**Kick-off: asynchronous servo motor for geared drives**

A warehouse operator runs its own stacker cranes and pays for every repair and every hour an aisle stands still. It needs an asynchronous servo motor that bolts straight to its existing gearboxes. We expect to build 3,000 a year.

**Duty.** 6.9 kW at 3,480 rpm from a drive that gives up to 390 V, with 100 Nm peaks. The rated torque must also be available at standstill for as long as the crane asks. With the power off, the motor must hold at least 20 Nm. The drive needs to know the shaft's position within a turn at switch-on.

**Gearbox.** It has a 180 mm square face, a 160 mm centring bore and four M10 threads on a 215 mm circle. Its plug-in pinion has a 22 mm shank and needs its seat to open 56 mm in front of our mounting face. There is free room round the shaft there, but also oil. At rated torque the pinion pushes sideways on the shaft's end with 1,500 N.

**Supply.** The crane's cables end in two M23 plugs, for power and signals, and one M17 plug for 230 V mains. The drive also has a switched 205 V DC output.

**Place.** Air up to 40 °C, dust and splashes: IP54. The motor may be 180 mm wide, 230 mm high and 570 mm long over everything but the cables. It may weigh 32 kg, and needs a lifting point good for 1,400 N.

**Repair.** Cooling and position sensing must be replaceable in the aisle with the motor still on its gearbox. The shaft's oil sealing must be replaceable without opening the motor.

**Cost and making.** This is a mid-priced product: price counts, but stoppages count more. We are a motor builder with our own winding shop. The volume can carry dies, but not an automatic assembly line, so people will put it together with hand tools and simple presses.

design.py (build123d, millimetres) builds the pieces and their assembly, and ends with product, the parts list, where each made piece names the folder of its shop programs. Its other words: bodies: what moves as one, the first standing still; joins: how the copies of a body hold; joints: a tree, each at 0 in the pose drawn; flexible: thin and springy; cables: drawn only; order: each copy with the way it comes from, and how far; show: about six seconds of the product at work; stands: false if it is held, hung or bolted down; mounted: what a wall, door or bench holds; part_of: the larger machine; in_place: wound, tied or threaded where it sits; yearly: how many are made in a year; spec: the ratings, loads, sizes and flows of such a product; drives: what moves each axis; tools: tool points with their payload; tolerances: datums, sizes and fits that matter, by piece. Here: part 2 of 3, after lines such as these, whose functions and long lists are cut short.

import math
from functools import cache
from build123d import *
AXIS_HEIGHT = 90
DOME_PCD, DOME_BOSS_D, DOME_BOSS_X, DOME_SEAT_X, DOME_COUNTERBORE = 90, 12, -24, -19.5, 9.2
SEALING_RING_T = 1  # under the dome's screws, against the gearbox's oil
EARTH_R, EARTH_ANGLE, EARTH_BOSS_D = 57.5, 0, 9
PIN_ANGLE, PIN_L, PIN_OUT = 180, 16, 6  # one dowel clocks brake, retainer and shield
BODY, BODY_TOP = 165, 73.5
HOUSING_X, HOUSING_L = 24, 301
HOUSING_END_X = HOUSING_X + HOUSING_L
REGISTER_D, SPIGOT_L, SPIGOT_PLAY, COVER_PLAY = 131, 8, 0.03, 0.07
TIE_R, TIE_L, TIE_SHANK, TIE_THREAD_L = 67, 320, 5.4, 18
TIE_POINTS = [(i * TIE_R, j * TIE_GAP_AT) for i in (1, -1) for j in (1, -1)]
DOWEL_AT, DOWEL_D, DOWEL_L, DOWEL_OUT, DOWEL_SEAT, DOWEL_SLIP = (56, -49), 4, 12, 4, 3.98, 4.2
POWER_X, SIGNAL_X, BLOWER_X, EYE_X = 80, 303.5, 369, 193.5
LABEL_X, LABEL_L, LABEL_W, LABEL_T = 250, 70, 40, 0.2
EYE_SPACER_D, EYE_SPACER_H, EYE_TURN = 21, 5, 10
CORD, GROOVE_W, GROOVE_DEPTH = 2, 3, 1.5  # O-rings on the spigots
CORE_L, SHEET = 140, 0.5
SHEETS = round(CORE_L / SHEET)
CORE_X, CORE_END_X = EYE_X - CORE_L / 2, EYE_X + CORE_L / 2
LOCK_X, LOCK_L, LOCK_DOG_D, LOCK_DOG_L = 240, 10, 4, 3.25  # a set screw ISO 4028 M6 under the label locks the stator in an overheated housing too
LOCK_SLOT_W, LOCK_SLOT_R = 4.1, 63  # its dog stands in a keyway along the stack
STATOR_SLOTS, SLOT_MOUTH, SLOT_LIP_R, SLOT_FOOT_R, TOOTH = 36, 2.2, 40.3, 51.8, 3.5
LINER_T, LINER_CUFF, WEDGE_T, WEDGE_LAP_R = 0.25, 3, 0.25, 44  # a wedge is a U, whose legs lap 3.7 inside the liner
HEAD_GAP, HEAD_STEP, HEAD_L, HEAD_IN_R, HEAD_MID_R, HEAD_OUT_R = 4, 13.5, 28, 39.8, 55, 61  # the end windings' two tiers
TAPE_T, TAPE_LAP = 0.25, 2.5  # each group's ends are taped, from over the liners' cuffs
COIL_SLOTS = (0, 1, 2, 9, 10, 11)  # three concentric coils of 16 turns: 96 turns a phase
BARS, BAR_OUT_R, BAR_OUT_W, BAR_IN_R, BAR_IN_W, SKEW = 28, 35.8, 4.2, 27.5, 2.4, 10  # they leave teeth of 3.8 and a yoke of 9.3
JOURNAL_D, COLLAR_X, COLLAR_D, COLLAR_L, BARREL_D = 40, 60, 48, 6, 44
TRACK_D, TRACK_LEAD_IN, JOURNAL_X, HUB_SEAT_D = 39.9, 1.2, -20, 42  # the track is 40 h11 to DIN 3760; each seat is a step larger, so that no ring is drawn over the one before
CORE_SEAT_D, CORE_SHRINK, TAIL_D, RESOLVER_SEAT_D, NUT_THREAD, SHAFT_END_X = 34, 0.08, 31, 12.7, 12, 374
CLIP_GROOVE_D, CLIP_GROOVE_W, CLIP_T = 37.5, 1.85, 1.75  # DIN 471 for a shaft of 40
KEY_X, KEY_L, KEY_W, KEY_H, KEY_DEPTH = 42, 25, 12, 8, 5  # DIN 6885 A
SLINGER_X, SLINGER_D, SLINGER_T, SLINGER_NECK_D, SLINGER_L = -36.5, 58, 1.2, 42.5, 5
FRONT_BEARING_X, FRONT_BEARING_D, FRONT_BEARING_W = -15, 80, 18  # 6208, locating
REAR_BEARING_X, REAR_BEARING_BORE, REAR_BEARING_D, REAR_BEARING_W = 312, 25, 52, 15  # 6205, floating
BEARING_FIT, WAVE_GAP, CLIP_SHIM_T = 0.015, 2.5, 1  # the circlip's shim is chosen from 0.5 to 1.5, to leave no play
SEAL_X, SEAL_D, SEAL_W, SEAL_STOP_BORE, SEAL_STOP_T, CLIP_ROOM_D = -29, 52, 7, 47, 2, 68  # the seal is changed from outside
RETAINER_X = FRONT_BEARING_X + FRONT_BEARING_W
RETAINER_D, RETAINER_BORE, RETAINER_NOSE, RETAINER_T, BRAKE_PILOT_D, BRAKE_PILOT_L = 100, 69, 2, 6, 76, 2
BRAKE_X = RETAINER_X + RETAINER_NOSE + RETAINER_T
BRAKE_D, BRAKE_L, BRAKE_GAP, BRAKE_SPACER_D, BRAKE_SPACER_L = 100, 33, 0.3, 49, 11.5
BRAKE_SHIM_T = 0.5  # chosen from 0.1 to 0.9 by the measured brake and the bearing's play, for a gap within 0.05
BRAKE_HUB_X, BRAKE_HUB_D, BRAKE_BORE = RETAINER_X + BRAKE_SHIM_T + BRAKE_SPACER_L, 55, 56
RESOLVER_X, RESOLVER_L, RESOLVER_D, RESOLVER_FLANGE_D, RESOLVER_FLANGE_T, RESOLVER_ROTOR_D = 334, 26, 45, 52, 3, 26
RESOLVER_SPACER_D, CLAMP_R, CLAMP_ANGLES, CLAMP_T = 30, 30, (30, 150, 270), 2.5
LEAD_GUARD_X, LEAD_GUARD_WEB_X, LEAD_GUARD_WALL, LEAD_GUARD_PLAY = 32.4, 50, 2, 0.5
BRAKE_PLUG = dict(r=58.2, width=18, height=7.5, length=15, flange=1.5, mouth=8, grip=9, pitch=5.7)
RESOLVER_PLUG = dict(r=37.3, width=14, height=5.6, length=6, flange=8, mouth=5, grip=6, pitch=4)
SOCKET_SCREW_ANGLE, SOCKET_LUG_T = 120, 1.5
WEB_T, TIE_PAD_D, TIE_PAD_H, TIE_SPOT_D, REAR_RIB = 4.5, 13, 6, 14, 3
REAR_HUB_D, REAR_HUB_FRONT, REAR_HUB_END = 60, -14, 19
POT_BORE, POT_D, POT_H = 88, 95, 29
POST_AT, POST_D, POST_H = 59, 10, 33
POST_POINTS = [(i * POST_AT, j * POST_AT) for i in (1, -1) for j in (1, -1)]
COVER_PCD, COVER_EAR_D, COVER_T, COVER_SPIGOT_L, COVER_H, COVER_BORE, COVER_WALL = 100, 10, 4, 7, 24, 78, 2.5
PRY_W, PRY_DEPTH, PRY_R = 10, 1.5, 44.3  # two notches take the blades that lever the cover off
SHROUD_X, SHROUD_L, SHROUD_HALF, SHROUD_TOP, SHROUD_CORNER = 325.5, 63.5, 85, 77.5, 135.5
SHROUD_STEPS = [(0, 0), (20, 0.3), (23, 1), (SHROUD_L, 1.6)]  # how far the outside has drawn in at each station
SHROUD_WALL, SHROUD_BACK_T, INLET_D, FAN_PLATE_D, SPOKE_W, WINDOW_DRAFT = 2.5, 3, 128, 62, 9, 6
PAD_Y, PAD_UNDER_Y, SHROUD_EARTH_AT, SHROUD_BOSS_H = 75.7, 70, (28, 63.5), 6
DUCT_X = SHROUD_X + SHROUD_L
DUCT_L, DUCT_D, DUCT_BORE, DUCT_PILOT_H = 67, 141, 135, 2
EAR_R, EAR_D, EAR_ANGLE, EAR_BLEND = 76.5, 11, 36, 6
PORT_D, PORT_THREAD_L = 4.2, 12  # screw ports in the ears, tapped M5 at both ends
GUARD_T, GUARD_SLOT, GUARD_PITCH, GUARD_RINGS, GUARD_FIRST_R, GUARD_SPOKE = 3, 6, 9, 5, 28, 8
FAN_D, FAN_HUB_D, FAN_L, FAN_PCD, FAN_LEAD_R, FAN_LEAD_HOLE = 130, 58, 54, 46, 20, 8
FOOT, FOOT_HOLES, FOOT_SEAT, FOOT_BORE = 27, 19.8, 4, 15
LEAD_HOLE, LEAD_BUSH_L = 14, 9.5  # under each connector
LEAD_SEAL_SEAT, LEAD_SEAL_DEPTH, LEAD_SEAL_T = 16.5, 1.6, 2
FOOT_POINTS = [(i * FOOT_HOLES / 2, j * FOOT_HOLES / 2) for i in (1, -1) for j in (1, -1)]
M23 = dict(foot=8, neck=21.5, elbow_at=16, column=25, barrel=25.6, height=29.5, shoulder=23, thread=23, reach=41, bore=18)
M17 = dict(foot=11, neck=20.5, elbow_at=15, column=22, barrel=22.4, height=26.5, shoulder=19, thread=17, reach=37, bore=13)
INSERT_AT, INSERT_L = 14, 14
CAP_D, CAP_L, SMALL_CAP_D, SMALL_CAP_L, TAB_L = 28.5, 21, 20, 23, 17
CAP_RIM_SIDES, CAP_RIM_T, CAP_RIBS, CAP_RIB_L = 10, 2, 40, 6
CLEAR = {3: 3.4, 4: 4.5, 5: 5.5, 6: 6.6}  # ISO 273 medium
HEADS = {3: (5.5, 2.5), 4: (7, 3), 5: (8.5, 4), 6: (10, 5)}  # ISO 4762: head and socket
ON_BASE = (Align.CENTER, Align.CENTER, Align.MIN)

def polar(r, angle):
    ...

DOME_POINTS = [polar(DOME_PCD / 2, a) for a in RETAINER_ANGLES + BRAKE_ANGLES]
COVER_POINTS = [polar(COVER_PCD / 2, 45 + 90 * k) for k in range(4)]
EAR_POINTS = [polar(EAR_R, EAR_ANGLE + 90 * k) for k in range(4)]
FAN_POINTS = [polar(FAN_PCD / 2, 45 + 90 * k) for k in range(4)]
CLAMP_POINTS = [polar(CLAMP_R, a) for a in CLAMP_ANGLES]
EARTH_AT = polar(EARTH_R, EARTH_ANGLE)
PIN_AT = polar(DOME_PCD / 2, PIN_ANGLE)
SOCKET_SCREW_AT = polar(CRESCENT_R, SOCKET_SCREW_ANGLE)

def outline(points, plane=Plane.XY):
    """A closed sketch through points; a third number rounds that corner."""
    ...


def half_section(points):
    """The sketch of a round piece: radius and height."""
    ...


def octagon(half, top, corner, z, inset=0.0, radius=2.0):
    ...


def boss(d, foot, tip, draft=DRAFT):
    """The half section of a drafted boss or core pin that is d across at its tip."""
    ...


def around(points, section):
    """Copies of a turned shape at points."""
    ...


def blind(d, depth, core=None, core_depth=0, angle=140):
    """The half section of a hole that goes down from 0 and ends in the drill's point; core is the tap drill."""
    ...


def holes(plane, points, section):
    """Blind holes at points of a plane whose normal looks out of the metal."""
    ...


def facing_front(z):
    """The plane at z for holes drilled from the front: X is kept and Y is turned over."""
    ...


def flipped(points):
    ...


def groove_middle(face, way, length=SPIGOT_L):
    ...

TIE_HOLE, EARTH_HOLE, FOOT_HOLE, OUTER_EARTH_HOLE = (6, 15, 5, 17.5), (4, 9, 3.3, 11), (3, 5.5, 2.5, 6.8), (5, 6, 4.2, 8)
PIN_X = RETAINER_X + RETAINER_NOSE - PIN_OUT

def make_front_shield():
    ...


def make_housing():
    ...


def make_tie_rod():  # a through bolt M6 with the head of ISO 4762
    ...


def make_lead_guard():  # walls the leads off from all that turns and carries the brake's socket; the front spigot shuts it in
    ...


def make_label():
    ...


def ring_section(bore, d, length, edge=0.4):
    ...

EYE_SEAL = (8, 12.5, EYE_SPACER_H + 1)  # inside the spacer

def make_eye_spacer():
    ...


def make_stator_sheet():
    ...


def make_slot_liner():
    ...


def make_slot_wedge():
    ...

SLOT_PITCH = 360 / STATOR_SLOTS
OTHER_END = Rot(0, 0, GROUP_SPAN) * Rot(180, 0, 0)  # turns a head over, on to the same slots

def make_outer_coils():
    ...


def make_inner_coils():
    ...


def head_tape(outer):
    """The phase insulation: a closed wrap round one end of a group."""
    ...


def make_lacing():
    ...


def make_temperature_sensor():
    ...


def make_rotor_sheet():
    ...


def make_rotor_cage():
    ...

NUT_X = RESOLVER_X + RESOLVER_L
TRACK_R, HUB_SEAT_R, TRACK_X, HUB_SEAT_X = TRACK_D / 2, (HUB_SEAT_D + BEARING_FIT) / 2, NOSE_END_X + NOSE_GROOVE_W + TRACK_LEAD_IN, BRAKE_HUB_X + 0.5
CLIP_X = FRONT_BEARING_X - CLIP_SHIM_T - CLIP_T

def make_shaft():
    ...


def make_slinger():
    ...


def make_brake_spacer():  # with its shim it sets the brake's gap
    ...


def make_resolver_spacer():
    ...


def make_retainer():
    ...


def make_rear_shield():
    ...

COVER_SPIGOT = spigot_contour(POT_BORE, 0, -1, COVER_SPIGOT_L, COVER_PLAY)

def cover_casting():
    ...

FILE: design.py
def make_resolver_cover():
    with BuildPart() as part:
        add(cover_casting())
        revolve(half_section([(0, -COVER_SPIGOT_L), *COVER_SPIGOT, (COVER_PCD, 0), (COVER_PCD, -10), (0, -10)]), Axis.Z, mode=Mode.SUBTRACT)
        with Locations(*COVER_POINTS):
            Hole(CLEAR[4] / 2)
        with BuildSketch():
            with PolarLocations(PRY_R + PRY_W, 2, 90):
                SlotOverall(2 * PRY_W, PRY_W)
        extrude(amount=PRY_DEPTH, mode=Mode.SUBTRACT)
    return part.part


# ---------------------------------------------------------------- blower
SHROUD_FLOOR = SHROUD_L - SHROUD_BACK_T
COLUMN_FOOT = HOUSING_END_X + POST_H - SHROUD_X
PAD_Z = BLOWER_X - SHROUD_X
PAD_POINTS = [(x, PAD_Z + z) for x, z in FOOT_POINTS]
PAD_SIZE, PAD_CORNER = FOOT + 2, 3


def shroud_outline(z, inset, radius=3.0):
    return octagon(SHROUD_HALF, SHROUD_TOP, SHROUD_CORNER, z, inset, radius)


def shroud_room():
    return [shroud_outline(0, SHROUD_WALL, 2), shroud_outline(SHROUD_FLOOR, SHROUD_WALL + SHROUD_STEPS[-1][1], 2)]


def shroud_core_pins():
    return around(POST_POINTS, boss(3.6, SHROUD_L, COLUMN_FOOT, 1.2))


def shroud_windows():
    with BuildSketch(facing_front(SHROUD_L)) as sketch:
        Circle(INLET_D / 2)
        Circle(FAN_PLATE_D / 2, mode=Mode.SUBTRACT)
        for turn in (0, 90):
            Rectangle(INLET_D + 2, SPOKE_W, rotation=turn, mode=Mode.SUBTRACT)
        fillet(sketch.vertices(), 3)
    return sketch.sketch


@cache
def shroud_casting():
    with BuildPart() as part:
        loft([shroud_outline(*step) for step in SHROUD_STEPS], ruled=True)
        loft(shroud_room(), ruled=True, mode=Mode.SUBTRACT)
        # what follows is: columns that stand on the rear shield, bosses, the connector's pad, the duct's pilot and the fan's spider
        add(around(POST_POINTS, boss(POST_D, SHROUD_FLOOR + 1, COLUMN_FOOT, 1.5)))
        with BuildSketch(Plane.XY.offset(SHROUD_FLOOR + 1)):
            with PolarLocations(POST_AT * math.sqrt(2) + 6.7, 4, 45):
                Rectangle(7, REAR_RIB + 0.5)
        extrude(amount=COLUMN_FOOT + 1 - SHROUD_FLOOR, taper=1)
        add(shroud_core_pins(), mode=Mode.SUBTRACT)
        add(around([SHROUD_EARTH_AT], boss(8, SHROUD_FLOOR + 1, SHROUD_FLOOR - SHROUD_BOSS_H)))
        with BuildSketch(Plane.XY.offset(SHROUD_FLOOR + 1)):
            with Locations((0, PAD_UNDER_Y + 2.3)):
                Rectangle(PAD_SIZE + 2, 6)
        extrude(amount=PAD_Z - PAD_SIZE / 2 - SHROUD_FLOOR - 1, taper=1)
        r = DUCT_BORE / 2 - 0.25
        revolve(half_section([(INLET_D / 2 + 0.3, SHROUD_L), (r, SHROUD_L), (r - 0.1, SHROUD_L + DUCT_PILOT_H - 0.6), (r - 0.7, SHROUD_L + DUCT_PILOT_H),
                              (INLET_D / 2 + 0.5, SHROUD_L + DUCT_PILOT_H)]), Axis.Z)
        extrude(shroud_windows(), SHROUD_BACK_T, taper=WINDOW_DRAFT, mode=Mode.SUBTRACT)
    return part.part


def make_shroud():
    pad = Plane((0, PAD_Y, 0), x_dir=(1, 0, 0), z_dir=(0, 1, 0))
    with BuildPart() as part:
        add(shroud_casting())
        with BuildSketch(pad):
            with Locations((0, -PAD_Z)):
                RectangleRounded(PAD_SIZE, PAD_SIZE, PAD_CORNER)
        extrude(amount=3, mode=Mode.SUBTRACT)
        with Locations(pad):
            with Locations((0, -PAD_Z)):
                CounterBoreHole(LEAD_HOLE / 2, LEAD_SEAL_SEAT / 2, LEAD_SEAL_DEPTH, 9)
            with Locations(*flipped(PAD_POINTS)):
                Hole(3 / 2, 9)
        for points, d in ((POST_POINTS, CLEAR[5]), (EAR_POINTS, CLEAR[5]), ([SHROUD_EARTH_AT], 4), (FAN_POINTS, CLEAR[4]), ([(0, FAN_LEAD_R)], FAN_LEAD_HOLE)):
            with Locations(Plane.XY.offset(SHROUD_L)), Locations(*points):
                Hole(d / 2, SHROUD_L - COLUMN_FOOT + 1 if points is POST_POINTS else SHROUD_BACK_T + SHROUD_BOSS_H + 1)
    return part.part


def eared_disc(hole):
    tip, root = EAR_R + EAR_D / 2, DUCT_BORE / 2 - 2
    ear = outline([(root, -EAR_D / 2 - 3), (tip, 0.5 - EAR_D / 2, 5), (tip, EAR_D / 2 - 0.5, 5), (root, EAR_D / 2 + 3)])
    with BuildSketch() as sketch:
        Circle(DUCT_D / 2)
        with PolarLocations(0, 4, EAR_ANGLE):
            add(ear)
        fillet([v for v in sketch.vertices() if abs(math.hypot(v.X, v.Y) - DUCT_D / 2) < 0.01 and abs(v.Y) > 1], EAR_BLEND)
        with Locations(*EAR_POINTS):
            Circle(hole / 2, mode=Mode.SUBTRACT)
    return sketch.sketch


def duct_section():
    with BuildSketch() as sketch:
        add(eared_disc(PORT_D))
        Circle(DUCT_BORE / 2, mode=Mode.SUBTRACT)
    return sketch.sketch


def make_fan_duct():
    with BuildPart() as part:
        extrude(duct_section(), DUCT_L)
        with Locations(Plane.XY.offset(DUCT_L)), Locations(*EAR_POINTS):
            Hole(5 / 2, PORT_THREAD_L)
        with Locations(facing_front(0)), Locations(*flipped(EAR_POINTS)):
            Hole(5 / 2, PORT_THREAD_L)
    return part.part


def make_guard():
    with BuildPart() as part:
        with BuildSketch():
            add(eared_disc(CLEAR[5]))
            for k in range(GUARD_RINGS):
                r = GUARD_FIRST_R + k * GUARD_PITCH
                land = math.degrees((GUARD_SPOKE + GUARD_SLOT) / 2 / r)
                with PolarLocations(0, 4, EAR_ANGLE):
                    SlotArc(CenterArc((0, 0), r, land, 90 - 2 * land, mode=Mode.PRIVATE), GUARD_SLOT, mode=Mode.SUBTRACT)
        extrude(amount=GUARD_T)
    return part.part


# ---------------------------------------------------------------- bought units
def make_fan_motor():
    with BuildPart() as part:
        revolve(half_section([(0, 0), (FAN_HUB_D / 2, 0), (FAN_HUB_D / 2, 9), (FAN_HUB_D / 2 - 4, 9), (FAN_HUB_D / 2 - 4, FAN_L - 6), (3, FAN_L - 6), (3, 14), (0, 14)]), Axis.Z)
        add(holes(facing_front(0), FAN_POINTS, blind(4, 8)), mode=Mode.SUBTRACT)
    return part.part


def make_fan_impeller():  # turning right-handed, it blows toward the fins
    r = FAN_HUB_D / 2
    blade = Solid.extrude_linear_with_rotation(outline([(r - 1, -1), (FAN_D / 2, -1.6), (FAN_D / 2, 1.6), (r - 1, 1)]), (0, 0, 0), (0, 0, 26), 52)
    with BuildPart() as part:
        revolve(half_section([(0, 14.05), (2.97, 14.05), (2.97, FAN_L - 3), (r - 3.6, FAN_L - 3), (r - 3.6, 10), (r, 10), (r, FAN_L, 4), (0, FAN_L)]), Axis.Z)
        with Locations((0, 0, 20)), PolarLocations(0, 5):
            add(blade)
    return part.part


def make_fan_grommet():
    r = FAN_LEAD_HOLE / 2
    with BuildPart() as part:
        revolve(half_section([(r - 1.2, -1.5, 0.6), (r + 1.5, -1.5, 0.6), (r + 1.5, 0), (r + 0.15, 0), (r + 0.15, SHROUD_BACK_T - 0.7), (r - 0.3, SHROUD_BACK_T - 0.1),
                              (r - 1.2, SHROUD_BACK_T - 0.1)]), Axis.Z)
    return part.part


def make_brake_magnet():
    r, pilot = BRAKE_D / 2, BRAKE_PILOT_D / 2
    with BuildPart() as part:
        revolve(half_section([(pilot, 0), (r, 0), (r, BRAKE_L), (r - 4, BRAKE_L), (r - 4, BRAKE_L - 1.5), (r - 15, BRAKE_L - 1.5), (r - 15, BRAKE_L),
                              (BRAKE_BORE / 2, BRAKE_L), (BRAKE_BORE / 2, BRAKE_PILOT_L + 0.5), (pilot, BRAKE_PILOT_L + 0.5)]), Axis.Z)
        add(holes(facing_front(0), flipped(DOME_POINTS[:3]), blind(6, 5)) + holes(facing_front(0), flipped(DOME_POINTS[3:]), blind(5, 11)), mode=Mode.SUBTRACT)
        add(holes(facing_front(0), flipped([PIN_AT]), blind(DOWEL_SEAT, PIN_X + PIN_L - BRAKE_X + 1)), mode=Mode.SUBTRACT)
    return part.part


def make_brake_armature():  # armature, leaf spring and hub
    face, end, r, hub = BRAKE_X + BRAKE_L + BRAKE_GAP - BRAKE_HUB_X, COLLAR_X - BRAKE_HUB_X, HUB_SEAT_D / 2, BRAKE_HUB_D / 2
    with BuildPart() as part:
        revolve(half_section([(r, 0), (hub, 0), (hub, face + 6), (38, face + 6), (38, face + 5), (30, face + 5), (30, face), (BRAKE_D / 2, face), (BRAKE_D / 2, face + 5),
                              (42, face + 5), (42, face + 10), (28, face + 10), (28, end), (r + 0.5, end), (r, end - 0.5)]), Axis.Z)
        with Locations((0, r - KEY_DEPTH + 0.3, 0)):
            Box(KEY_W + 0.03, KEY_H, end, align=(Align.CENTER, Align.MIN, Align.MIN), mode=Mode.SUBTRACT)
    return part.part


def plug_nose(size, play):
    """The section by which a plug enters its socket; one cut corner keys it."""
    a, b = size["width"] / 2 - 1.2 + play, size["height"] / 2 - 1.1 + play
    return outline([(-a, -b), (a, -b), (a, b - 1.5), (a - 1.5, b), (-a, b)])


def socket(size, lug=None):
    """It stands on a panel at Z = 0, with its mouth up and its body through the panel."""
    with BuildPart() as part:
        with BuildSketch():
            RectangleRounded(size["width"] + 0.06, size["height"] + 0.06, 1)
        extrude(amount=-size["length"])
        with BuildSketch():
            RectangleRounded(size["width"] + 2, size["height"], 1)
        extrude(amount=size["flange"])
        if lug:
            with BuildSketch():
                SlotCenterPoint(((lug[0] - size["width"] / 2) / 2, lug[1] / 2), lug, 5.5)
                with Locations(lug):
                    Circle(3.2 / 2, mode=Mode.SUBTRACT)
            extrude(amount=SOCKET_LUG_T)
        extrude(Pos(0, 0, size["flange"]) * plug_nose(size, 0), -size["mouth"], dir=(0, 0, 1), mode=Mode.SUBTRACT)
    return part.part


def plug(size):  # in its socket's place
    with BuildPart() as part:
        with BuildSketch(Plane.XY.offset(size["flange"])):
            RectangleRounded(size["width"] - 1, size["height"] - 1, 1)
        extrude(amount=size["grip"])
        extrude(Pos(0, 0, size["flange"]) * plug_nose(size, 0.02), 0.5 - size["mouth"], dir=(0, 0, 1))
    return part.part


def make_resolver_stator():
    r, flange, bore = RESOLVER_D / 2, HOUSING_END_X + REAR_HUB_END - RESOLVER_X, RESOLVER_ROTOR_D / 2 + 0.3
    with BuildPart() as part:
        revolve(half_section([(bore, 0), (r - 0.5, 0), (r, 0.5), (r, flange), (RESOLVER_FLANGE_D / 2, flange), (RESOLVER_FLANGE_D / 2, flange + RESOLVER_FLANGE_T),
                              (r, flange + RESOLVER_FLANGE_T), (r, RESOLVER_L, 1), (bore, RESOLVER_L)]), Axis.Z)
    return part.part


def make_resolver_rotor():
    with BuildPart() as part:
        revolve(ring_section(RESOLVER_SEAT_D, RESOLVER_ROTOR_D, RESOLVER_L), Axis.Z)
    return part.part


def make_resolver_clamp():  # its heel stands on the shield beyond the screw, and its rim on the resolver's flange
    r = CLAMP_R - RESOLVER_D / 2 - 1.5
    with BuildPart() as part:
        Cylinder(r, RESOLVER_FLANGE_T + CLAMP_T, align=ON_BASE)
        with Locations((2.2, 0, 0)):
            Box(2 * r, 2 * r + 1, RESOLVER_FLANGE_T, align=(Align.MAX, Align.CENTER, Align.MIN), mode=Mode.SUBTRACT)
        Hole(3.2 / 2)
    return part.part


FRONT_RACE = dict(bore=JOURNAL_D, d=FRONT_BEARING_D, width=FRONT_BEARING_W, shoulder=52.6, ball=12, edge=1)
REAR_RACE = dict(bore=REAR_BEARING_BORE, d=REAR_BEARING_D, width=REAR_BEARING_W, shoulder=33.6, ball=8, edge=0.6)


def inner_ring(bore, d, width, shoulder, ball, edge):
    r = bore / 2
    with BuildPart() as part:
        revolve(half_section([(r + edge, 0), (shoulder / 2, 0), (shoulder / 2, width), (r + edge, width), (r, width - edge), (r, edge)]), Axis.Z)
        with Locations((0, 0, width / 2)):
            Torus((bore + d) / 4, ball / 2 + 0.03, mode=Mode.SUBTRACT)
    return part.part


def outer_ring(bore, d, width, shoulder, ball, edge):
    r, land, lip = d / 2, (bore + d - shoulder) / 2, shoulder / 2 + 0.2
    with BuildPart() as part:
        revolve(half_section([(land, 0), (r - edge, 0), (r, edge), (r, width - edge), (r - edge, width), (land, width), (land, width - 0.4), (lip, width - 0.4),
                              (lip, width - 1.2), (land, width - 1.2), (land, 1.2), (lip, 1.2), (lip, 0.4), (land, 0.4)]), Axis.Z)
        with Locations((0, 0, width / 2)):
            Torus((bore + d) / 4, ball / 2)
    return part.part


def make_oil_seal():  # DIN 3760 A, its lip toward the gearbox
    r, lip = SEAL_D / 2 + 0.1, TRACK_R - 0.2
    with BuildPart() as part:
        revolve(half_section([(r, 0), (r, SEAL_W - 0.8), (r - 0.6, SEAL_W), (lip + 0.8, SEAL_W), (lip + 0.8, 4), (lip, 2.2), (lip + 0.9, 1), (lip + 2.4, 1), (lip + 2.2, SEAL_W - 1.6),
                              (r - 1.8, SEAL_W - 1.6), (r - 1.8, 0)]), Axis.Z)
    return part.part


def make_circlip():
    with BuildPart() as part:
        with BuildSketch():
            with Locations((0, -0.9)):
                Circle(CLIP_GROOVE_D / 2 + 3.5)
            with Locations((4, 21.8), (-4, 21.8)):
                Circle(3)
                Circle(1.25, mode=Mode.SUBTRACT)
            Circle(CLIP_GROOVE_D / 2, mode=Mode.SUBTRACT)
            Rectangle(2.4, JOURNAL_D, align=(Align.CENTER, Align.MIN), mode=Mode.SUBTRACT)
        extrude(amount=CLIP_T)
    return part.part


def make_wave_washer():
    t, steps = 0.5, 48
    rise = (WAVE_GAP + 0.4 - t) / 2

    def strip(k):
        z = WAVE_GAP / 2 + rise * math.cos(4 * k * 2 * math.pi / steps) - t / 2
        return Rot(0, 0, k * 360 / steps) * half_section([(21.5, z), (25.5, z), (25.5, z + t), (21.5, z + t)])

    with BuildPart() as part:
        for half in (0, steps // 2):
            loft([strip(half + k) for k in range(steps // 2 + 1)])
    return part.part


def make_key():
    with BuildPart() as part:
        with BuildSketch():
            SlotOverall(KEY_L, KEY_W)
        extrude(amount=KEY_H)
    return part.part


def o_ring(bore, cord):
    with BuildPart() as part:
        Torus((bore + cord) / 2, cord / 2)
    return part.part


@cache
def cap_screw(d, length):
    head, key = HEADS[d]
    with BuildPart() as part:
        revolve(half_section([(0, -length), (0.38 * d, -length), (d / 2, 0.12 * d - length), (d / 2, 0), (head / 2, 0), (head / 2, 0.9 * d), (0.45 * head, d), (0, d)]), Axis.Z)
        with BuildSketch(Plane.XY.offset(d)):
            RegularPolygon(key / 2, 6, major_radius=False)
        extrude(amount=-0.55 * d, mode=Mode.SUBTRACT)
    return part.part


def make_guard_screw():
    with BuildPart() as part:
        revolve(half_section([(0, -10), (1.9, -10), (2.5, -9.4), (2.5, 0), (4.75, 0), (4.75, 0.9, 0.6), (3.4, 2.3, 3), (1.95, 2.75), (0, 2.75)]), Axis.Z)
        with BuildSketch(Plane.XY.offset(2.75)):
            RegularPolygon(3 / 2, 6, major_radius=False)
        extrude(amount=-1.8, mode=Mode.SUBTRACT)
    return part.part


def make_lock_screw():  # its dog stands on Z = 0
    r = LOCK_DOG_D / 2
    with BuildPart() as part:
        revolve(half_section([(0, 0), (r - 0.3, 0), (r, 0.3), (r, LOCK_DOG_L), (2.4, LOCK_DOG_L), (3, LOCK_DOG_L + 0.6), (3, LOCK_L - 0.6), (2.4, LOCK_L), (0, LOCK_L)]), Axis.Z)
        with BuildSketch(Plane.XY.offset(LOCK_L)):
            RegularPolygon(3 / 2, 6, major_radius=False)
        extrude(amount=-3.5, mode=Mode.SUBTRACT)
    return part.part


def dowel_pin(length):
    with BuildPart() as part:
        Cylinder(DOWEL_D / 2, length, align=ON_BASE)
        chamfer(part.edges().filter_by(GeomType.CIRCLE), 0.4)
    return part.part


def hex_nut(d, flats, height):
    corner, edge = flats / math.sqrt(3) + 0.1, 0.06 * flats
    with BuildPart() as part:
        with BuildSketch():
            RegularPolygon(flats / 2, 6, major_radius=False)
        extrude(amount=height)
        revolve(half_section([(d / 2, 0), (flats / 2 - 0.05, 0), (corner, edge), (corner, height - edge), (flats / 2 - 0.05, height), (d / 2, height)]), Axis.Z, mode=Mode.INTERSECT)
    return part.part


def washer(bore, d, thickness):
    with BuildPart() as part:
        Cylinder(d / 2, thickness, align=ON_BASE)
        Hole(bore / 2)
    return part.part


LUG_T = 1.2


def make_earth_lug():  # a ring tongue with its toothed washer, and the crimp barrel bent up
    with BuildPart() as part:
        with BuildSketch():
            Circle(4)
            Rectangle(8, 4, align=(Align.MIN, Align.CENTER))
            Circle(4.3 / 2, mode=Mode.SUBTRACT)
        extrude(amount=LUG_T)
        with Locations((6.5, 0, 0)):
            Cylinder(2, 6, align=ON_BASE)
    return part.part


def make_eye_bolt():  # DIN 580 M8
    with BuildPart() as part:
        revolve(half_section([(0, -13), (3.2, -13), (4, -12.2), (4, 0), (10, 0), (10, 4, 1.5), (5, 7), (0, 7)]), Axis.Z)
        with Locations((0, 0, 18.2)):
            Torus(14, 4, rotation=(90, 0, 0))
    return part.part


FOOT_RING = (17, 1.5)
SWIVEL_D, SWIVEL_L = 17.5, 4


def connector_foot(size):
    groove = FOOT_RING[0] / 2
    with BuildPart() as part:
        with BuildSketch():
            RectangleRounded(FOOT, FOOT, 2.5)
        extrude(amount=size["foot"])
        revolve(half_section([(0, size["foot"]), (FOOT / 2 - 0.5, size["foot"]), (size["neck"] / 2, size["foot"] + 3), (size["neck"] / 2, size["elbow_at"]),
                              (SWIVEL_D / 2, size["elbow_at"]), (SWIVEL_D / 2, size["elbow_at"] + SWIVEL_L), (0, size["elbow_at"] + SWIVEL_L)]), Axis.Z)
        with BuildSketch(Plane.XY.offset(FOOT_SEAT)):
            with PolarLocations(FOOT_HOLES / math.sqrt(2) + 3, 4, 45):
                SlotCenterToCenter(6, 6.2)
        extrude(amount=size["elbow_at"], mode=Mode.SUBTRACT)
        with Locations(*FOOT_POINTS):
            Hole(3.2 / 2)
        Hole(FOOT_BORE / 2)
        revolve(half_section([(groove - 0.2, 0), (groove + 1.8, 0), (groove + 1.8, 1.15), (groove - 0.2, 1.15)]), Axis.Z, mode=Mode.SUBTRACT)
    return part.part


def mouth(size, along=0.0):
    """The plane across a connector's barrel, looking out of it."""
    return Plane((0, -along, size["height"]), x_dir=(1, 0, 0), z_dir=(0, -1, 0))


def connector_elbow(size):
    column, barrel, height, bore = size["column"] / 2, size["barrel"] / 2, size["height"], size["bore"] / 2
    with BuildPart() as part:
        revolve(half_section([(0, size["elbow_at"]), (size["neck"] / 2 + 0.4, size["elbow_at"]), (column, size["elbow_at"] + 4), (column, height + barrel + 1),
                              (0, height + barrel + 1)]), Axis.Z)
        with BuildSketch(mouth(size)):
            Circle(barrel + 0.2)
            Rectangle(2 * barrel + 0.4, height, align=(Align.CENTER, Align.MAX))
        extrude(amount=barrel + 2, both=True, mode=Mode.INTERSECT)
        split(bisect_by=Plane((0, column, height + barrel - 4), z_dir=(0, 1, 0.6)), keep=Keep.BOTTOM)
        with Locations(mouth(size)):
            Cylinder(barrel, size["shoulder"], align=ON_BASE)
            Cylinder(size["thread"] / 2, size["reach"], align=ON_BASE)
        with Locations(mouth(size, -4)):
            Cylinder(bore, size["reach"] + 4, align=ON_BASE, mode=Mode.SUBTRACT)
        Cylinder(SWIVEL_D / 2 - 0.01, size["elbow_at"] + SWIVEL_L, align=ON_BASE, mode=Mode.SUBTRACT)
        Cylinder(FOOT_BORE / 2, height + 3, align=ON_BASE, mode=Mode.SUBTRACT)
    return part.part


POWER_PINS = [polar(5.2, 30 + 60 * k) for k in range(6)]
SIGNAL_PINS = [polar(6, 90 + 40 * k) for k in range(9)] + [polar(2.2, 90 + 120 * k) for k in range(3)]
BLOWER_PINS = [polar(3.4, 30 + 60 * k) for k in range(6)] + [(0, 0)]


def lead_place(pin):
    """Where a contact's lead passes the wall: along the motor and across it."""
    return 0.75 * pin[0], 0.7 * pin[1]


def make_lead_bush():  # its collar lies in the connector's foot
    r, collar, bore = LEAD_HOLE / 2, FOOT_BORE / 2 - 0.05, LEAD_HOLE / 2 - 0.8
    with BuildPart() as part:
        revolve(half_section([(bore, 1), (collar, 1), (collar, 0), (r + 0.1, 0), (r + 0.1, 0.8 - LEAD_BUSH_L), (r - 0.3, -LEAD_BUSH_L), (bore, -LEAD_BUSH_L)]), Axis.Z)
    return part.part


def make_blower_seal():  # clamped under the connector's foot, it keeps the cooling air out and grips the leads
    with BuildPart() as part:
        Cylinder((LEAD_SEAL_SEAT - 0.1) / 2, LEAD_SEAL_T)
        with Locations(*[lead_place(BLOWER_PINS[k]) for k in (0, 2, 5)]):
            Hole(1.6 / 2)
    return part.part


def connector_insert(size, pins, pin):
    with BuildPart() as part:
        Cylinder(size["bore"] / 2 + 0.01, INSERT_L, align=ON_BASE)
        with Locations(*[(x, y, -2) for x, y in pins]):
            Cylinder(pin / 2, size["reach"] - INSERT_AT - 1, align=ON_BASE)
    return part.part


def make_dust_cap():
    r, bore = CAP_D / 2, M23["thread"] / 2 - 0.03
    with BuildPart() as part:
        revolve(half_section([(bore, 0), (r - 1.1, 0), (r - 0.9, CAP_L - 0.4), (0, CAP_L - 0.4), (0, CAP_L - 2.5), (bore, CAP_L - 2.5)]), Axis.Z)
        with BuildSketch(Plane.XY.offset(CAP_L - CAP_RIM_T)):  # the flat-sided rim
            RegularPolygon(r, CAP_RIM_SIDES, major_radius=False)
            Circle(r - 4, mode=Mode.SUBTRACT)
        extrude(amount=CAP_RIM_T)
        with Locations((0, 0, CAP_L - CAP_RIM_T - CAP_RIB_L)), PolarLocations(r - 0.9, CAP_RIBS):  # grip ribs
            Box(1.2, 1, CAP_RIB_L, align=ON_BASE)
    return part.part


def make_small_dust_cap():
    r, bore = SMALL_CAP_D / 2, M17["thread"] / 2 - 0.03
    with BuildPart() as part:
        revolve(half_section([(bore, 0), (r + 0.3, 0), (r, SMALL_CAP_L), (r - 1, SMALL_CAP_L), (r - 1.1, SMALL_CAP_L - 2.5), (0, SMALL_CAP_L - 2.5), (0, SMALL_CAP_L - 3.5),
                              (bore, SMALL_CAP_L - 3.5)]), Axis.Z)
        tip = SMALL_CAP_L + TAB_L
        extrude(outline([(0.8 - r, SMALL_CAP_L - 1), (0.2 - r, SMALL_CAP_L + 3, 6), (-r + 6, SMALL_CAP_L + 10, 10), (4.2, tip), (3.2, tip + 0.5), (-r + 5, SMALL_CAP_L + 10.6, 10),
                         (-r - 0.6, SMALL_CAP_L + 3, 6), (-r - 0.1, SMALL_CAP_L - 1)], Plane.YZ), 4.5, both=True)  # pull tab
    return part.part


# ---------------------------------------------------------------- places
def at(station, point=(0, 0), turn=0):
    """On the shaft's axis or beside it, with the piece's Z toward the blower."""
    return Location(Plane((station, point[0], AXIS_HEIGHT + point[1]), x_dir=(0, 1, 0), z_dir=(1, 0, 0))) * Rot(0, 0, turn)


def from_front(station, point=(0, 0), turn=0):
    return at(station, point, turn) * Rot(180, 0, 0)


def on_top(station, height=BODY_TOP, point=(0, 0)):
    return Location((station + point[1], point[0], AXIS_HEIGHT + height))


FEET = [(POWER_X, BODY_TOP), (SIGNAL_X, BODY_TOP), (BLOWER_X, PAD_Y)]
SLOT_TURNS = [k * SLOT_PITCH for k in range(STATOR_SLOTS)]
OUTER_TURNS, INNER_TURNS, LACING_TURNS = (0, 120, 240), (60, 180, 300), [25 + 60 * k for k in range(6)]
HEAD_ENDS = (OTHER_END, Pos(0, 0, CORE_L))
SENSOR_R, SENSOR_ANGLE = 47.5, 115
COVER_X = HOUSING_END_X + POT_H
CLAMP_X = HOUSING_END_X + REAR_HUB_END
FRONT_LUG_X, SHROUD_LUG_X = HOUSING_X + SPIGOT_L, SHROUD_X + SHROUD_FLOOR - SHROUD_BOSS_H
FRONT_LUG_TURN, SHROUD_LUG_TURN, FAN_LUG_TURN = EARTH_ANGLE - 95, 215, 290
POT_FLOOR_X = HOUSING_END_X + WEB_T
BRAKE_SOCKET_PLACE, RESOLVER_SOCKET_PLACE = from_front(LEAD_GUARD_WEB_X, (0, BRAKE_PLUG["r"])), at(POT_FLOOR_X, (0, RESOLVER_PLUG["r"]))

if __name__ == "__main__":
    stator_sheet, rotor_sheet, liner, wedge, lacing = make_stator_sheet(), make_rotor_sheet(), make_slot_liner(), make_slot_wedge(), make_lacing()
    outer_coils, inner_coils, clamp, dowel, lug = make_outer_coils(), make_inner_coils(), make_resolver_clamp(), dowel_pin(DOWEL_L), make_earth_lug()
    foot, elbow, cap, foot_ring = connector_foot(M23), connector_elbow(M23), make_dust_cap(), o_ring(*FOOT_RING)
    body_ring, guard_screw = o_ring(REGISTER_D - 2 * GROOVE_DEPTH, CORD), make_guard_screw()
    tie_rod, outer_tape, inner_tape = make_tie_rod(), head_tape(True), head_tape(False)
    sealing_ring, bush = washer(5.2, 8.9, SEALING_RING_T), make_lead_bush()
    assembly = Compound(children=[
        at(HOUSING_X) * make_housing(),  # Housing-1
        at(0) * make_front_shield(),  # Front shield-1
        at(HOUSING_END_X) * make_rear_shield(),  # Rear shield-1
        *[at(HOUSING_END_X + TIE_PAD_H - TIE_L, p) * tie_rod for p in TIE_POINTS],  # Tie rod
        *[at(x, DOWEL_AT) * dowel for x in (HOUSING_X - DOWEL_OUT, HOUSING_END_X + DOWEL_OUT - DOWEL_L)],  # Dowel

        *[at(x) * body_ring for x in (groove_middle(HOUSING_X, 1), groove_middle(HOUSING_END_X, -1))],  # Shield O-ring
        *[at(CORE_X + k * SHEET) * stator_sheet for k in range(SHEETS)],  # Stator sheet
        on_top(LOCK_X, LOCK_SLOT_R) * make_lock_screw(),  # Stator lock screw-1
        *[at(CORE_X - LINER_CUFF, turn=a) * liner for a in SLOT_TURNS],  # Slot liner
        *[at(CORE_X - LINER_CUFF, turn=a) * wedge for a in SLOT_TURNS],  # Slot wedge
        *[at(CORE_X, turn=a) * outer_coils for a in OUTER_TURNS],  # Outer stator coils
        *[at(CORE_X, turn=a) * inner_coils for a in INNER_TURNS],  # Inner stator coils
        *[at(CORE_X, turn=a) * end * outer_tape for a in OUTER_TURNS for end in HEAD_ENDS],  # Outer phase tape
        *[at(CORE_X, turn=a) * end * inner_tape for a in INNER_TURNS for end in HEAD_ENDS],  # Inner phase tape
        *[place * lacing for a in LACING_TURNS for place in (from_front(CORE_X, turn=a), at(CORE_END_X, turn=a))],  # Lacing
        at(CORE_END_X + HEAD_L + TAPE_T, polar(SENSOR_R, SENSOR_ANGLE), SENSOR_ANGLE) * make_temperature_sensor(),  # Temperature sensor-1
        at(0) * make_shaft(),  # Shaft-1
        *[at(CORE_X + k * SHEET, turn=SKEW * (k + 0.5) / SHEETS) * rotor_sheet for k in range(SHEETS)],  # Rotor sheet
        at(CORE_X) * make_rotor_cage(),  # Rotor cage-1
        at(SLINGER_X) * make_slinger(),  # Slinger-1
        at(SEAL_X) * make_oil_seal(),  # Oil seal-1
        at(CLIP_X) * make_circlip(),  # Circlip-1
        at(CLIP_X + CLIP_T) * washer(JOURNAL_D + 0.1, 50, CLIP_SHIM_T),  # Circlip shim-1
        at(FRONT_BEARING_X) * inner_ring(**FRONT_RACE),  # Front bearing inner ring-1
        at(FRONT_BEARING_X) * outer_ring(**FRONT_RACE),  # Front bearing outer ring-1
        at(RETAINER_X) * make_retainer(),  # Bearing retainer-1
        *[from_front(DOME_SEAT_X, p) * sealing_ring for p in DOME_POINTS],  # Sealing ring
        *[from_front(DOME_SEAT_X - SEALING_RING_T, p) * cap_screw(5, 35) for p in DOME_POINTS[:3]],  # Retainer screw
        *[from_front(DOME_SEAT_X - SEALING_RING_T, p) * cap_screw(5, 40) for p in DOME_POINTS[3:]],  # Brake screw
        at(PIN_X, PIN_AT) * dowel_pin(PIN_L),  # Retainer dowel-1
        at(RETAINER_X) * washer(JOURNAL_D + 0.1, 50, BRAKE_SHIM_T),  # Brake shim-1
        at(RETAINER_X + BRAKE_SHIM_T) * make_brake_spacer(),  # Brake spacer-1
        at(BRAKE_X) * make_brake_magnet(),  # Brake magnet-1
        at(BRAKE_HUB_X) * make_brake_armature(),  # Brake armature-1
        on_top(KEY_X, HUB_SEAT_D / 2 - KEY_DEPTH) * make_key(),  # Key-1
        at(0) * make_lead_guard(),  # Lead guard-1
        BRAKE_SOCKET_PLACE * socket(BRAKE_PLUG),  # Brake socket-1
        BRAKE_SOCKET_PLACE * plug(BRAKE_PLUG),  # Brake plug-1
        at(REAR_BEARING_X) * inner_ring(**REAR_RACE),  # Rear bearing inner ring-1
        at(REAR_BEARING_X) * outer_ring(**REAR_RACE),  # Rear bearing outer ring-1
        at(REAR_BEARING_X + REAR_BEARING_W) * make_wave_washer(),  # Wave washer-1
        at(REAR_BEARING_X + REAR_BEARING_W) * make_resolver_spacer(),  # Resolver spacer-1
        at(RESOLVER_X) * make_resolver_rotor(),  # Resolver rotor-1
        at(RESOLVER_X) * make_resolver_stator(),  # Resolver stator-1
        at(NUT_X) * hex_nut(NUT_THREAD, 19, 12),  # Resolver nut-1
        *[at(CLAMP_X, p, a) * clamp for p, a in zip(CLAMP_POINTS, CLAMP_ANGLES)],  # Resolver clamp
        *[at(CLAMP_X + RESOLVER_FLANGE_T + CLAMP_T, p) * cap_screw(3, 10) for p in CLAMP_POINTS],  # Clamp screw
        RESOLVER_SOCKET_PLACE * socket(RESOLVER_PLUG, (SOCKET_SCREW_AT[0], SOCKET_SCREW_AT[1] - RESOLVER_PLUG["r"])),  # Resolver socket-1
        at(POT_FLOOR_X + SOCKET_LUG_T, SOCKET_SCREW_AT) * cap_screw(3, 6),  # Socket screw-1
        RESOLVER_SOCKET_PLACE * plug(RESOLVER_PLUG),  # Resolver plug-1
        at(COVER_X) * make_resolver_cover(),  # Resolver cover-1
        at(groove_middle(COVER_X, -1, COVER_SPIGOT_L)) * o_ring(POT_BORE - 2 * GROOVE_DEPTH, CORD),  # Cover O-ring-1
        *[at(COVER_X + COVER_T, p) * cap_screw(4, 12) for p in COVER_POINTS],  # Cover screw
        at(SHROUD_X) * make_shroud(),  # Shroud-1
        *[at(DUCT_X, p) * cap_screw(5, 40) for p in POST_POINTS],  # Shroud screw
        at(SHROUD_X + SHROUD_FLOOR, (0, FAN_LEAD_R)) * make_fan_grommet(),  # Lead grommet-1
        at(DUCT_X) * make_fan_motor(),  # Fan motor-1
        at(DUCT_X) * make_fan_impeller(),  # Fan impeller-1
        *[from_front(SHROUD_X + SHROUD_FLOOR, p) * cap_screw(4, 10) for p in FAN_POINTS],  # Fan screw
        at(DUCT_X) * make_fan_duct(),  # Fan duct-1
        at(DUCT_X + DUCT_L) * make_guard(),  # Guard-1
        *[from_front(SHROUD_X + SHROUD_FLOOR, p) * cap_screw(5, 12) for p in EAR_POINTS],  # Duct screw
        *[at(DUCT_X + DUCT_L + GUARD_T, p) * guard_screw for p in EAR_POINTS],  # Guard screw
        at(FRONT_LUG_X, EARTH_AT, FRONT_LUG_TURN) * lug,  # Earth lug-1
        from_front(SHROUD_LUG_X, SHROUD_EARTH_AT, SHROUD_LUG_TURN) * lug,  # Earth lug-2
        from_front(SHROUD_LUG_X - LUG_T, SHROUD_EARTH_AT, FAN_LUG_TURN) * lug,  # Earth lug-3
        at(FRONT_LUG_X + LUG_T, EARTH_AT) * cap_screw(4, 8),  # Earth screw-1
        from_front(SHROUD_LUG_X - 2 * LUG_T, SHROUD_EARTH_AT) * cap_screw(4, 8),  # Earth screw-2
        *[on_top(*f) * bush for f in FEET[:2]],  # Lead bush
        on_top(BLOWER_X, PAD_Y - LEAD_SEAL_DEPTH / 2) * make_blower_seal(),  # Blower lead seal-1
        *[on_top(*f) * foot for f in FEET[:2]],  # Connector foot
        *[on_top(*f) * elbow for f in FEET[:2]],  # Connector elbow
        on_top(*FEET[2]) * connector_foot(M17),  # Blower connector foot-1
        on_top(*FEET[2]) * connector_elbow(M17),  # Blower connector elbow-1
        on_top(*FEET[0]) * Location(mouth(M23, INSERT_AT)) * connector_insert(M23, POWER_PINS, 2),  # Power insert-1
        on_top(*FEET[1]) * Location(mouth(M23, INSERT_AT)) * connector_insert(M23, SIGNAL_PINS, 1),  # Signal insert-1
        on_top(*FEET[2]) * Location(mouth(M17, INSERT_AT)) * connector_insert(M17, BLOWER_PINS, 1),  # Blower insert-1
        *[on_top(x, y + 0.575) * foot_ring for x, y in FEET],  # Connector O-ring
        *[on_top(x, y + FOOT_SEAT, p) * cap_screw(3, 8) for x, y in FEET for p in FOOT_POINTS],  # Connector screw
        *[on_top(*f) * Location(mouth(M23, M23["shoulder"] + 0.5)) * cap for f in FEET[:2]],  # Dust cap
        on_top(*FEET[2]) * Location(mouth(M17, M17["shoulder"])) * make_small_dust_cap(),  # Small dust cap-1
        on_top(EYE_X, BODY_TOP - 0.5) * washer(*EYE_SEAL),  # Eye seal-1
        on_top(EYE_X) * make_eye_spacer(),  # Eye spacer-1
        on_top(EYE_X, BODY_TOP + EYE_SPACER_H) * Rot(0, 0, EYE_TURN) * make_eye_bolt(),  # Eye bolt-1
        on_top(LABEL_X) * make_label(),  # Rating label-1
    ])


# ---------------------------------------------------------------- wiring
FORWARD, BACK, DOWN, INWARD = (-1, 0, 0), (1, 0, 0), (0, 0, -1), (0, 1, 0)
FRONT_HEAD_X, REAR_HEAD_X, OUTER_TIER_R, INNER_TIER_R = CORE_X - HEAD_L, CORE_END_X + HEAD_L, 58, 47.5
SLACK_AT, SLACK_BEND = 13, 9  # the bow in the leads to the resolver's socket


def way(station, point, heading):
    return ["frame", [round(v, 2) for v in (station, point[0], AXIS_HEIGHT + point[1])], [round(v, 3) for v in heading]]


def lead(d, colour, *through):
    return {"d": d, "finish": f"{colour} plastic", "through": list(through)}


def from_pin(foot_at, size, pin):
    """From a contact's crimp, round the elbow and down through the foot and the wall under it."""
    (station, top), (along, across) = foot_at, lead_place(pin)
    return [way(station + pin[0], (2 - INSERT_AT, top + size["height"] + pin[1]), INWARD),
            way(station + along, (across, top + size["height"] + pin[1] - INSERT_AT + 2 - across), DOWN), way(station + along, (across, top - LEAD_BUSH_L + 0.5), DOWN)]


def jumper(face, side, start, end):
    """A sleeved link that lies on an end winding, from one radius and angle to another."""
    steps = [(t, start[0] + t * (end[0] - start[0]), start[1] + t * (end[1] - start[1])) for t in (0, 0.25, 0.5, 0.75, 1)]
    return lead(2.2, "white", *[way(face + side * (1.4 + 9 * t * (1 - t)), polar(r, a), (0, *polar(1, a + 90))) for t, r, a in steps])


def barrel(point, turn):
    return tuple(a + b for a, b in zip(point, polar(6.5, turn)))


def contact(size, pole):
    return pole * size["pitch"], size["r"]


def circling(station, r, angle, sense, along=0.0):
    """A place on a lead that runs round the axis."""
    return way(station, polar(r, angle), (along, *polar(sense, angle + 90)))


BRAKE_PLUG_X = LEAD_GUARD_WEB_X - BRAKE_PLUG["flange"] - BRAKE_PLUG["grip"]


def to_brake_socket(d, colour, pin, pole):
    """From the power connector over the guard's sleeve."""
    return lead(d, colour, *from_pin(FEET[0], M23, pin), way(LEAD_GUARD_WEB_X + BRAKE_PLUG["length"], contact(BRAKE_PLUG, pole), FORWARD))


def brake_lead(pole, station, colour):
    """Two thirds of a turn round the magnet, in front of the guard: 230 long, it reaches the socket while the rotor still stands 120 out."""
    return lead(1.6, colour, way(BRAKE_PLUG_X, contact(BRAKE_PLUG, pole), FORWARD), circling(station + 2, 54.5, 118, 1, -0.3),
                *[circling(station, 54, angle, 1) for angle in range(150, 300, 35)], circling(station, BRAKE_D / 2 + 0.8, 325, 1))


def to_resolver_socket(pin, pole, side, colour):
    """Its bow to one side lets the socket pass the crescent while the rear shield still stands out, and is too short to reach the shaft."""
    station, (across, r) = SIGNAL_X + lead_place(pin)[0], contact(RESOLVER_PLUG, pole)
    bow = [way(station, (side * SLACK_AT, r + 2 * SLACK_BEND), (0, side, 0)), way(station, (side * (SLACK_AT + SLACK_BEND), r + SLACK_BEND), DOWN),
           way(station, (side * SLACK_AT, r), (0, -side, 0)), way(station + SLACK_AT - side * across, (across, r), BACK)]
    return lead(2.4, colour, *from_pin(FEET[1], M23, pin), *bow, way(POT_FLOOR_X - RESOLVER_PLUG["length"], (across, r), BACK))


def resolver_pair(pole, colour):
    angle = 90 - 8 * pole
    return lead(2.4, colour, way(POT_FLOOR_X + RESOLVER_PLUG["flange"] + RESOLVER_PLUG["grip"], contact(RESOLVER_PLUG, pole), BACK),
                way(NUT_X - 7, polar(RESOLVER_D / 2 + 6, angle), (0, *polar(-1, angle))), way(NUT_X - 7, polar(RESOLVER_D / 2, angle), (0, *polar(-1, angle))))


def sensor_lead(pin, r, colour):
    angle = SENSOR_ANGLE - math.degrees(8 / SENSOR_R)
    return lead(1.2, colour, *from_pin(FEET[1], M23, pin), way(REAR_HEAD_X + TAPE_T + 1, polar(r, angle), (0, *polar(1, SENSOR_ANGLE + 90))))


def down_to_fan(across):
    """Along the spider's upper spoke and through the grommet."""
    return [way(COVER_X + COVER_H + 2, (across, 42), DOWN), way(COVER_X + COVER_H + 2, (across, FAN_LEAD_R + 8), DOWN),
            way(DUCT_X - 4, (across, FAN_LEAD_R), BACK), way(DUCT_X, (across, FAN_LEAD_R), BACK)]


def fan_lead(pin, across, colour):
    return lead(1.6, colour, *from_pin(FEET[2], M17, pin), *down_to_fan(across))


def copies(name, count):
    return [f"{name}-{k + 1}" for k in range(count)]


def put(names, heading=None, travel=0):
    return {"put": [names] if isinstance(names, str) else names, **({"from": list(heading), "travel": travel} if heading else {})}


def thread(d, pitch, start, end, male=False):
    return {"male": male, "d": d, "pitch": pitch, "from": [round(v, 3) for v in start], "to": [round(v, 3) for v in end]}


def fit(d, height, size, angle=0):
    return {"at": [round(v, 3) for v in (*polar(d / 2, angle), height)], "size": size}


def spigot_fits(contour):
    """The lands on both sides of a spigot's groove."""
    return [fit(2 * a[0], (a[1] + b[1]) / 2, "js6") for a, b in (contour[1:3], contour[5:7])]


UP, OUTWARD = (0, 0, 1), (0, -1, 0)
STATOR_SHEETS, ROTOR_SHEETS = copies("Stator sheet", SHEETS), copies("Rotor sheet", SHEETS)
LINERS, WEDGES = copies("Slot liner", STATOR_SLOTS), copies("Slot wedge", STATOR_SLOTS)
COIL_GROUPS = [f"{tier} stator coils-{k + 1}" for k in range(3) for tier in ("Outer", "Inner")]  # U, V, W, U, V, W
COIL_IN_SLOT = {(6 * g + k) % STATOR_SLOTS: name for g, name in enumerate(COIL_GROUPS) for k in COIL_SLOTS}
BLACK, BRIGHT = "#141516 paint", "zinc steel"
FRONT_BEARING, REAR_BEARING = "deep-groove ball bearing 6208-2Z/C3 40 x 80 x 18", "deep-groove ball bearing 6205-2Z/C3 25 x 52 x 15"
BRAKE = "permanent-magnet holding brake 24 Nm, 205 V DC 18 W"
RESOLVER = "brushless resolver size 21, 2 poles, 10 V 4 kHz"
FAN = "axial fan 130 mm with external-rotor motor 230 V 40 W 2700 rpm, thermally protected"
COILS = "enamelled copper magnet wire 3 x 0.8 class H, wound to 3 stator coils of 16 turns, 390 V 15.8 A"
TAPE = "aramid insulating tape 15 x 0.13 class H, wound half-lapped"

product = {
    "name": "Asynchronous servo motor 6.9 kW with brake, resolver and blower",
    "yearly": 3000,
    "part_of": "geared motor",
    "stands": False,
    "mounted": ["Front shield-1"],
    "pieces": {
        "Housing": {"folder": "housing", "material": "aluminium 6063-T6", "finish": BLACK},
        "Front shield": {"folder": "front_shield", "material": "aluminium A356", "finish": "aluminium",
                         "threads": [thread(6, 1, (*p, HOUSING_X), (*p, HOUSING_X - TIE_HOLE[1])) for p in TIE_POINTS]},
        "Rear shield": {"folder": "rear_shield", "material": "aluminium A380", "finish": BLACK},
        "Resolver cover": {"folder": "resolver_cover", "material": "aluminium A380", "finish": "aluminium"},
        "Shroud": {"folder": "shroud", "material": "aluminium A380", "finish": BLACK},
        "Fan duct": {"folder": "fan_duct", "material": "aluminium 6063-T6", "finish": BLACK},
        "Guard": {"folder": "guard", "material": "mild steel S235", "finish": BLACK},
        "Stator sheet": {"folder": "stator_sheet", "material": "electrical steel M400-50A", "finish": "steel"},
        "Rotor sheet": {"folder": "rotor_sheet", "material": "electrical steel M400-50A", "finish": "steel"},
        "Rotor cage": {"folder": "rotor_cage", "material": "aluminium Al99.7", "finish": "aluminium"},
        "Slot liner": {"folder": "slot_liner", "material": "aramid fabric with polyimide film", "finish": "#e9e2c8 plastic", "flexible": True},
        "Slot wedge": {"folder": "slot_wedge", "material": "aramid fabric with polyimide film", "finish": "#e9e2c8 plastic", "flexible": True},
        "Shaft": {"folder": "shaft", "material": "steel C45", "finish": "steel"},
        "Slinger": {"folder": "slinger", "material": "free-cutting steel 11SMnPb30", "finish": BRIGHT},
        "Bearing retainer": {"folder": "bearing_retainer", "material": "free-cutting steel 11SMnPb30", "finish": "blackened steel"},
        "Brake spacer": {"folder": "brake_spacer", "material": "free-cutting steel 11SMnPb30", "finish": "steel"},
        "Resolver spacer": {"folder": "resolver_spacer", "material": "free-cutting steel 11SMnPb30", "finish": "steel"},
        "Eye spacer": {"folder": "eye_spacer", "material": "free-cutting steel 11SMnPb30", "finish": BLACK},
        "Tie rod": {"folder": "tie_rod", "material": "alloy steel 42CrMo4", "finish": "blackened steel",  # 6 Nm, so that it also bears the hot housing's growth
                    "threads": [thread(6, 1, (0, 0, 0), (0, 0, TIE_THREAD_L), True)]},
        "Lead guard": {"folder": "lead_guard", "material": "PA6-GF30 V0", "finish": "black plastic"},
        "Rating label": {"folder": "rating_label", "material": "PET", "finish": "#b9bcb8 plastic"},
        "Outer stator coils": {"bought": COILS, "material": "copper", "finish": "copper", "grams": 365},
        "Inner stator coils": {"bought": COILS + ", inner tier", "material": "copper", "finish": "copper", "grams": 350},
        "Outer phase tape": {"bought": TAPE, "material": "fabric", "finish": "#e9e2c8 plastic", "grams": 2.5},
        "Inner phase tape": {"bought": TAPE + ", inner tier", "material": "fabric", "finish": "#e9e2c8 plastic", "grams": 2},
        "Lacing": {"bought": "polyester lacing cord, flat braid 2 x 0.5", "material": "fabric", "finish": "white plastic", "grams": 0.2},
        "Temperature sensor": {"bought": "silicon temperature sensor KTY83-110, 1 kOhm, sleeved", "material": "PET", "finish": "white plastic", "grams": 1},
        "Front bearing inner ring": {"bought": FRONT_BEARING, "material": "bearing steel 100Cr6", "finish": "steel", "grams": 110},
        "Front bearing outer ring": {"bought": FRONT_BEARING, "material": "bearing steel 100Cr6", "finish": "steel", "grams": 260},
        "Rear bearing inner ring": {"bought": REAR_BEARING, "material": "bearing steel 100Cr6", "finish": "steel"},
        "Rear bearing outer ring": {"bought": REAR_BEARING, "material": "bearing steel 100Cr6", "finish": "steel"},
        "Oil seal": {"bought": "radial shaft seal DIN 3760 A 40 x 52 x 7 FKM", "material": "rubber FKM", "finish": "#4a2c20 rubber", "grams": 12},
        "Circlip": {"bought": "circlip DIN 471 40 x 1.75", "material": "spring steel", "finish": "blackened steel", "flexible": True},
        "Circlip shim": {"bought": "shim ring DIN 988 40 x 50 x 1", "material": "spring steel", "finish": "steel"},
        "Brake shim": {"bought": "shim ring DIN 988 40 x 50 x 0.5", "material": "spring steel", "finish": "steel"},
        "Wave washer": {"bought": "wave spring washer 43 x 51 x 0.5 for bearing 6205, free height 3.6, 140 N at 2.5", "material": "spring steel", "finish": "blackened steel", "flexible": True},
        "Key": {"bought": "parallel key DIN 6885 A 12 x 8 x 25", "material": "steel C45", "finish": "steel"},
        "Brake magnet": {"bought": BRAKE, "material": "mild steel S235", "finish": BRIGHT, "grams": 1050,
                         "threads": [thread(5, 0.8, (*p, 0), (*p, 11)) for p in DOME_POINTS[3:]]},
        "Brake armature": {"bought": BRAKE, "material": "mild steel S235", "finish": "blackened steel", "grams": 550},
        "Resolver stator": {"bought": RESOLVER, "material": "mild steel S235", "finish": "steel", "grams": 170},
        "Resolver rotor": {"bought": RESOLVER, "material": "mild steel S235", "finish": "copper", "grams": 65},
        "Resolver nut": {"bought": "all-metal lock nut DIN 980 V M12 x 1", "material": "bolt steel 23MnB4", "finish": BRIGHT,
                         "threads": [thread(NUT_THREAD, 1, (0, 0, 0), (0, 0, 12))]},
        "Resolver clamp": {"bought": "synchro clamp washer for M3", "material": "stainless steel 304", "finish": "steel"},
        "Fan motor": {"bought": FAN, "material": "mild steel S235", "finish": "aluminium", "grams": 620,
                      "threads": [thread(4, 0.7, (*p, 0), (*p, 8)) for p in FAN_POINTS]},
        "Fan impeller": {"bought": FAN, "material": "steel DC01", "finish": BLACK, "grams": 300},
        "Lead grommet": {"bought": "push-in rubber grommet for a hole of 8", "material": "rubber EPDM", "finish": "black rubber"},
        "Lead bush": {"bought": "collared insulating bush for a hole of 14", "material": "silicone", "finish": "white rubber"},
        "Blower lead seal": {"bought": "sealing disc 16.4 x 2 for three leads of 1.6", "material": "silicone", "finish": "white rubber"},
        "Connector foot": {"bought": "flange of a rotatable angled M23 receptacle", "material": "zinc", "finish": BLACK},
        "Connector elbow": {"bought": "swivel shell of a rotatable angled M23 receptacle", "material": "zinc", "finish": BLACK, "grams": 60},
        "Blower connector foot": {"bought": "flange of a rotatable angled M17 receptacle", "material": "zinc", "finish": BLACK},
        "Blower connector elbow": {"bought": "swivel shell of a rotatable angled M17 receptacle", "material": "zinc", "finish": BLACK, "grams": 40},
        "Power insert": {"bought": "M23 power connector insert, 6 pins, 630 V 28 A", "material": "PA6-GF30 V0", "finish": "#d8492a plastic", "grams": 14},
        "Signal insert": {"bought": "M23 signal connector insert, 12 pins, 160 V 7 A", "material": "PA6-GF30 V0", "finish": "black plastic", "grams": 10},
        "Blower insert": {"bought": "M17 power connector insert, 7 pins, 630 V 8 A", "material": "PA6-GF30 V0", "finish": "white plastic", "grams": 6},
        "Brake socket": {"bought": "keyed push-in panel socket, 3 poles at 5.7 with leading earth, 600 V 23 A", "material": "PA6-GF30 V0", "finish": "white plastic", "grams": 4},
        "Brake plug": {"bought": "keyed latching plug, 3 poles at 5.7, 600 V 23 A", "material": "PA6-GF30 V0", "finish": "white plastic", "grams": 3},
        "Resolver socket": {"bought": "keyed socket with screw lug, 6 poles at 2, 100 V 2 A", "material": "PA6-GF30 V0", "finish": "white plastic", "grams": 2},
        "Resolver plug": {"bought": "keyed latching plug, 6 poles at 2, 100 V 2 A", "material": "PA6-GF30 V0", "finish": "white plastic", "grams": 1},
        "Dust cap": {"bought": "push-on dust cap for M23", "material": "LDPE", "finish": "#1a1b1c plastic"},
        "Small dust cap": {"bought": "push-on dust cap for M17 with pull tab", "material": "LDPE", "finish": "#e3df2a plastic"},
        "Eye bolt": {"bought": "lifting eye bolt DIN 580 M8", "material": "mild steel S235", "finish": BLACK, "threads": [thread(8, 1.25, (0, 0, 0), (0, 0, -13), True)]},
        "Earth lug": {"bought": "earth ring terminal M4 with toothed washer", "material": "copper", "finish": "tin"},
        "Shield O-ring": {"bought": "ORING 128x2", "material": "rubber FKM"},
        "Cover O-ring": {"bought": "ORING 85x2", "material": "rubber FKM"},  # like the shields', it is fitted greased
        "Connector O-ring": {"bought": "ORING 17x1.5", "material": "rubber FKM"},
        "Sealing ring": {"bought": "copper sealing ring DIN 7603 A 5 x 9 x 1", "material": "copper", "finish": "tin"},
        "Eye seal": {"bought": "flat sealing washer 8 x 12.5 x 6", "material": "rubber EPDM", "finish": "black rubber"},
        # screws and tie rods are set in medium threadlocker, all but the earth screws, which toothed washers lock
        "Stator lock screw": {"bought": "set screw with dog point ISO 4028 M6 x 10", "material": "alloy steel 42CrMo4", "finish": "blackened steel",
                              "threads": [thread(6, 1, (0, 0, LOCK_L), (0, 0, LOCK_DOG_L), True)]},
        "Dowel": {"bought": "ISO2338 4x12"},
        "Retainer dowel": {"bought": "ISO2338 4x16"},
        "Retainer screw": {"bought": "ISO4762 M5x35", "finish": BRIGHT},
        "Brake screw": {"bought": "ISO4762 M5x40", "finish": BRIGHT},
        "Socket screw": {"bought": "ISO4762 M3x6"},
        "Clamp screw": {"bought": "ISO4762 M3x10"},
        "Cover screw": {"bought": "ISO4762 M4x12"},
        "Shroud screw": {"bought": "ISO4762 M5x40", "finish": "blackened steel"},
        "Fan screw": {"bought": "ISO4762 M4x10"},
        "Duct screw": {"bought": "ISO4762 M5x12"},
        "Guard screw": {"bought": "ISO7380 M5x10", "finish": "blackened steel"},
        "Earth screw": {"bought": "ISO4762 M4x8"},
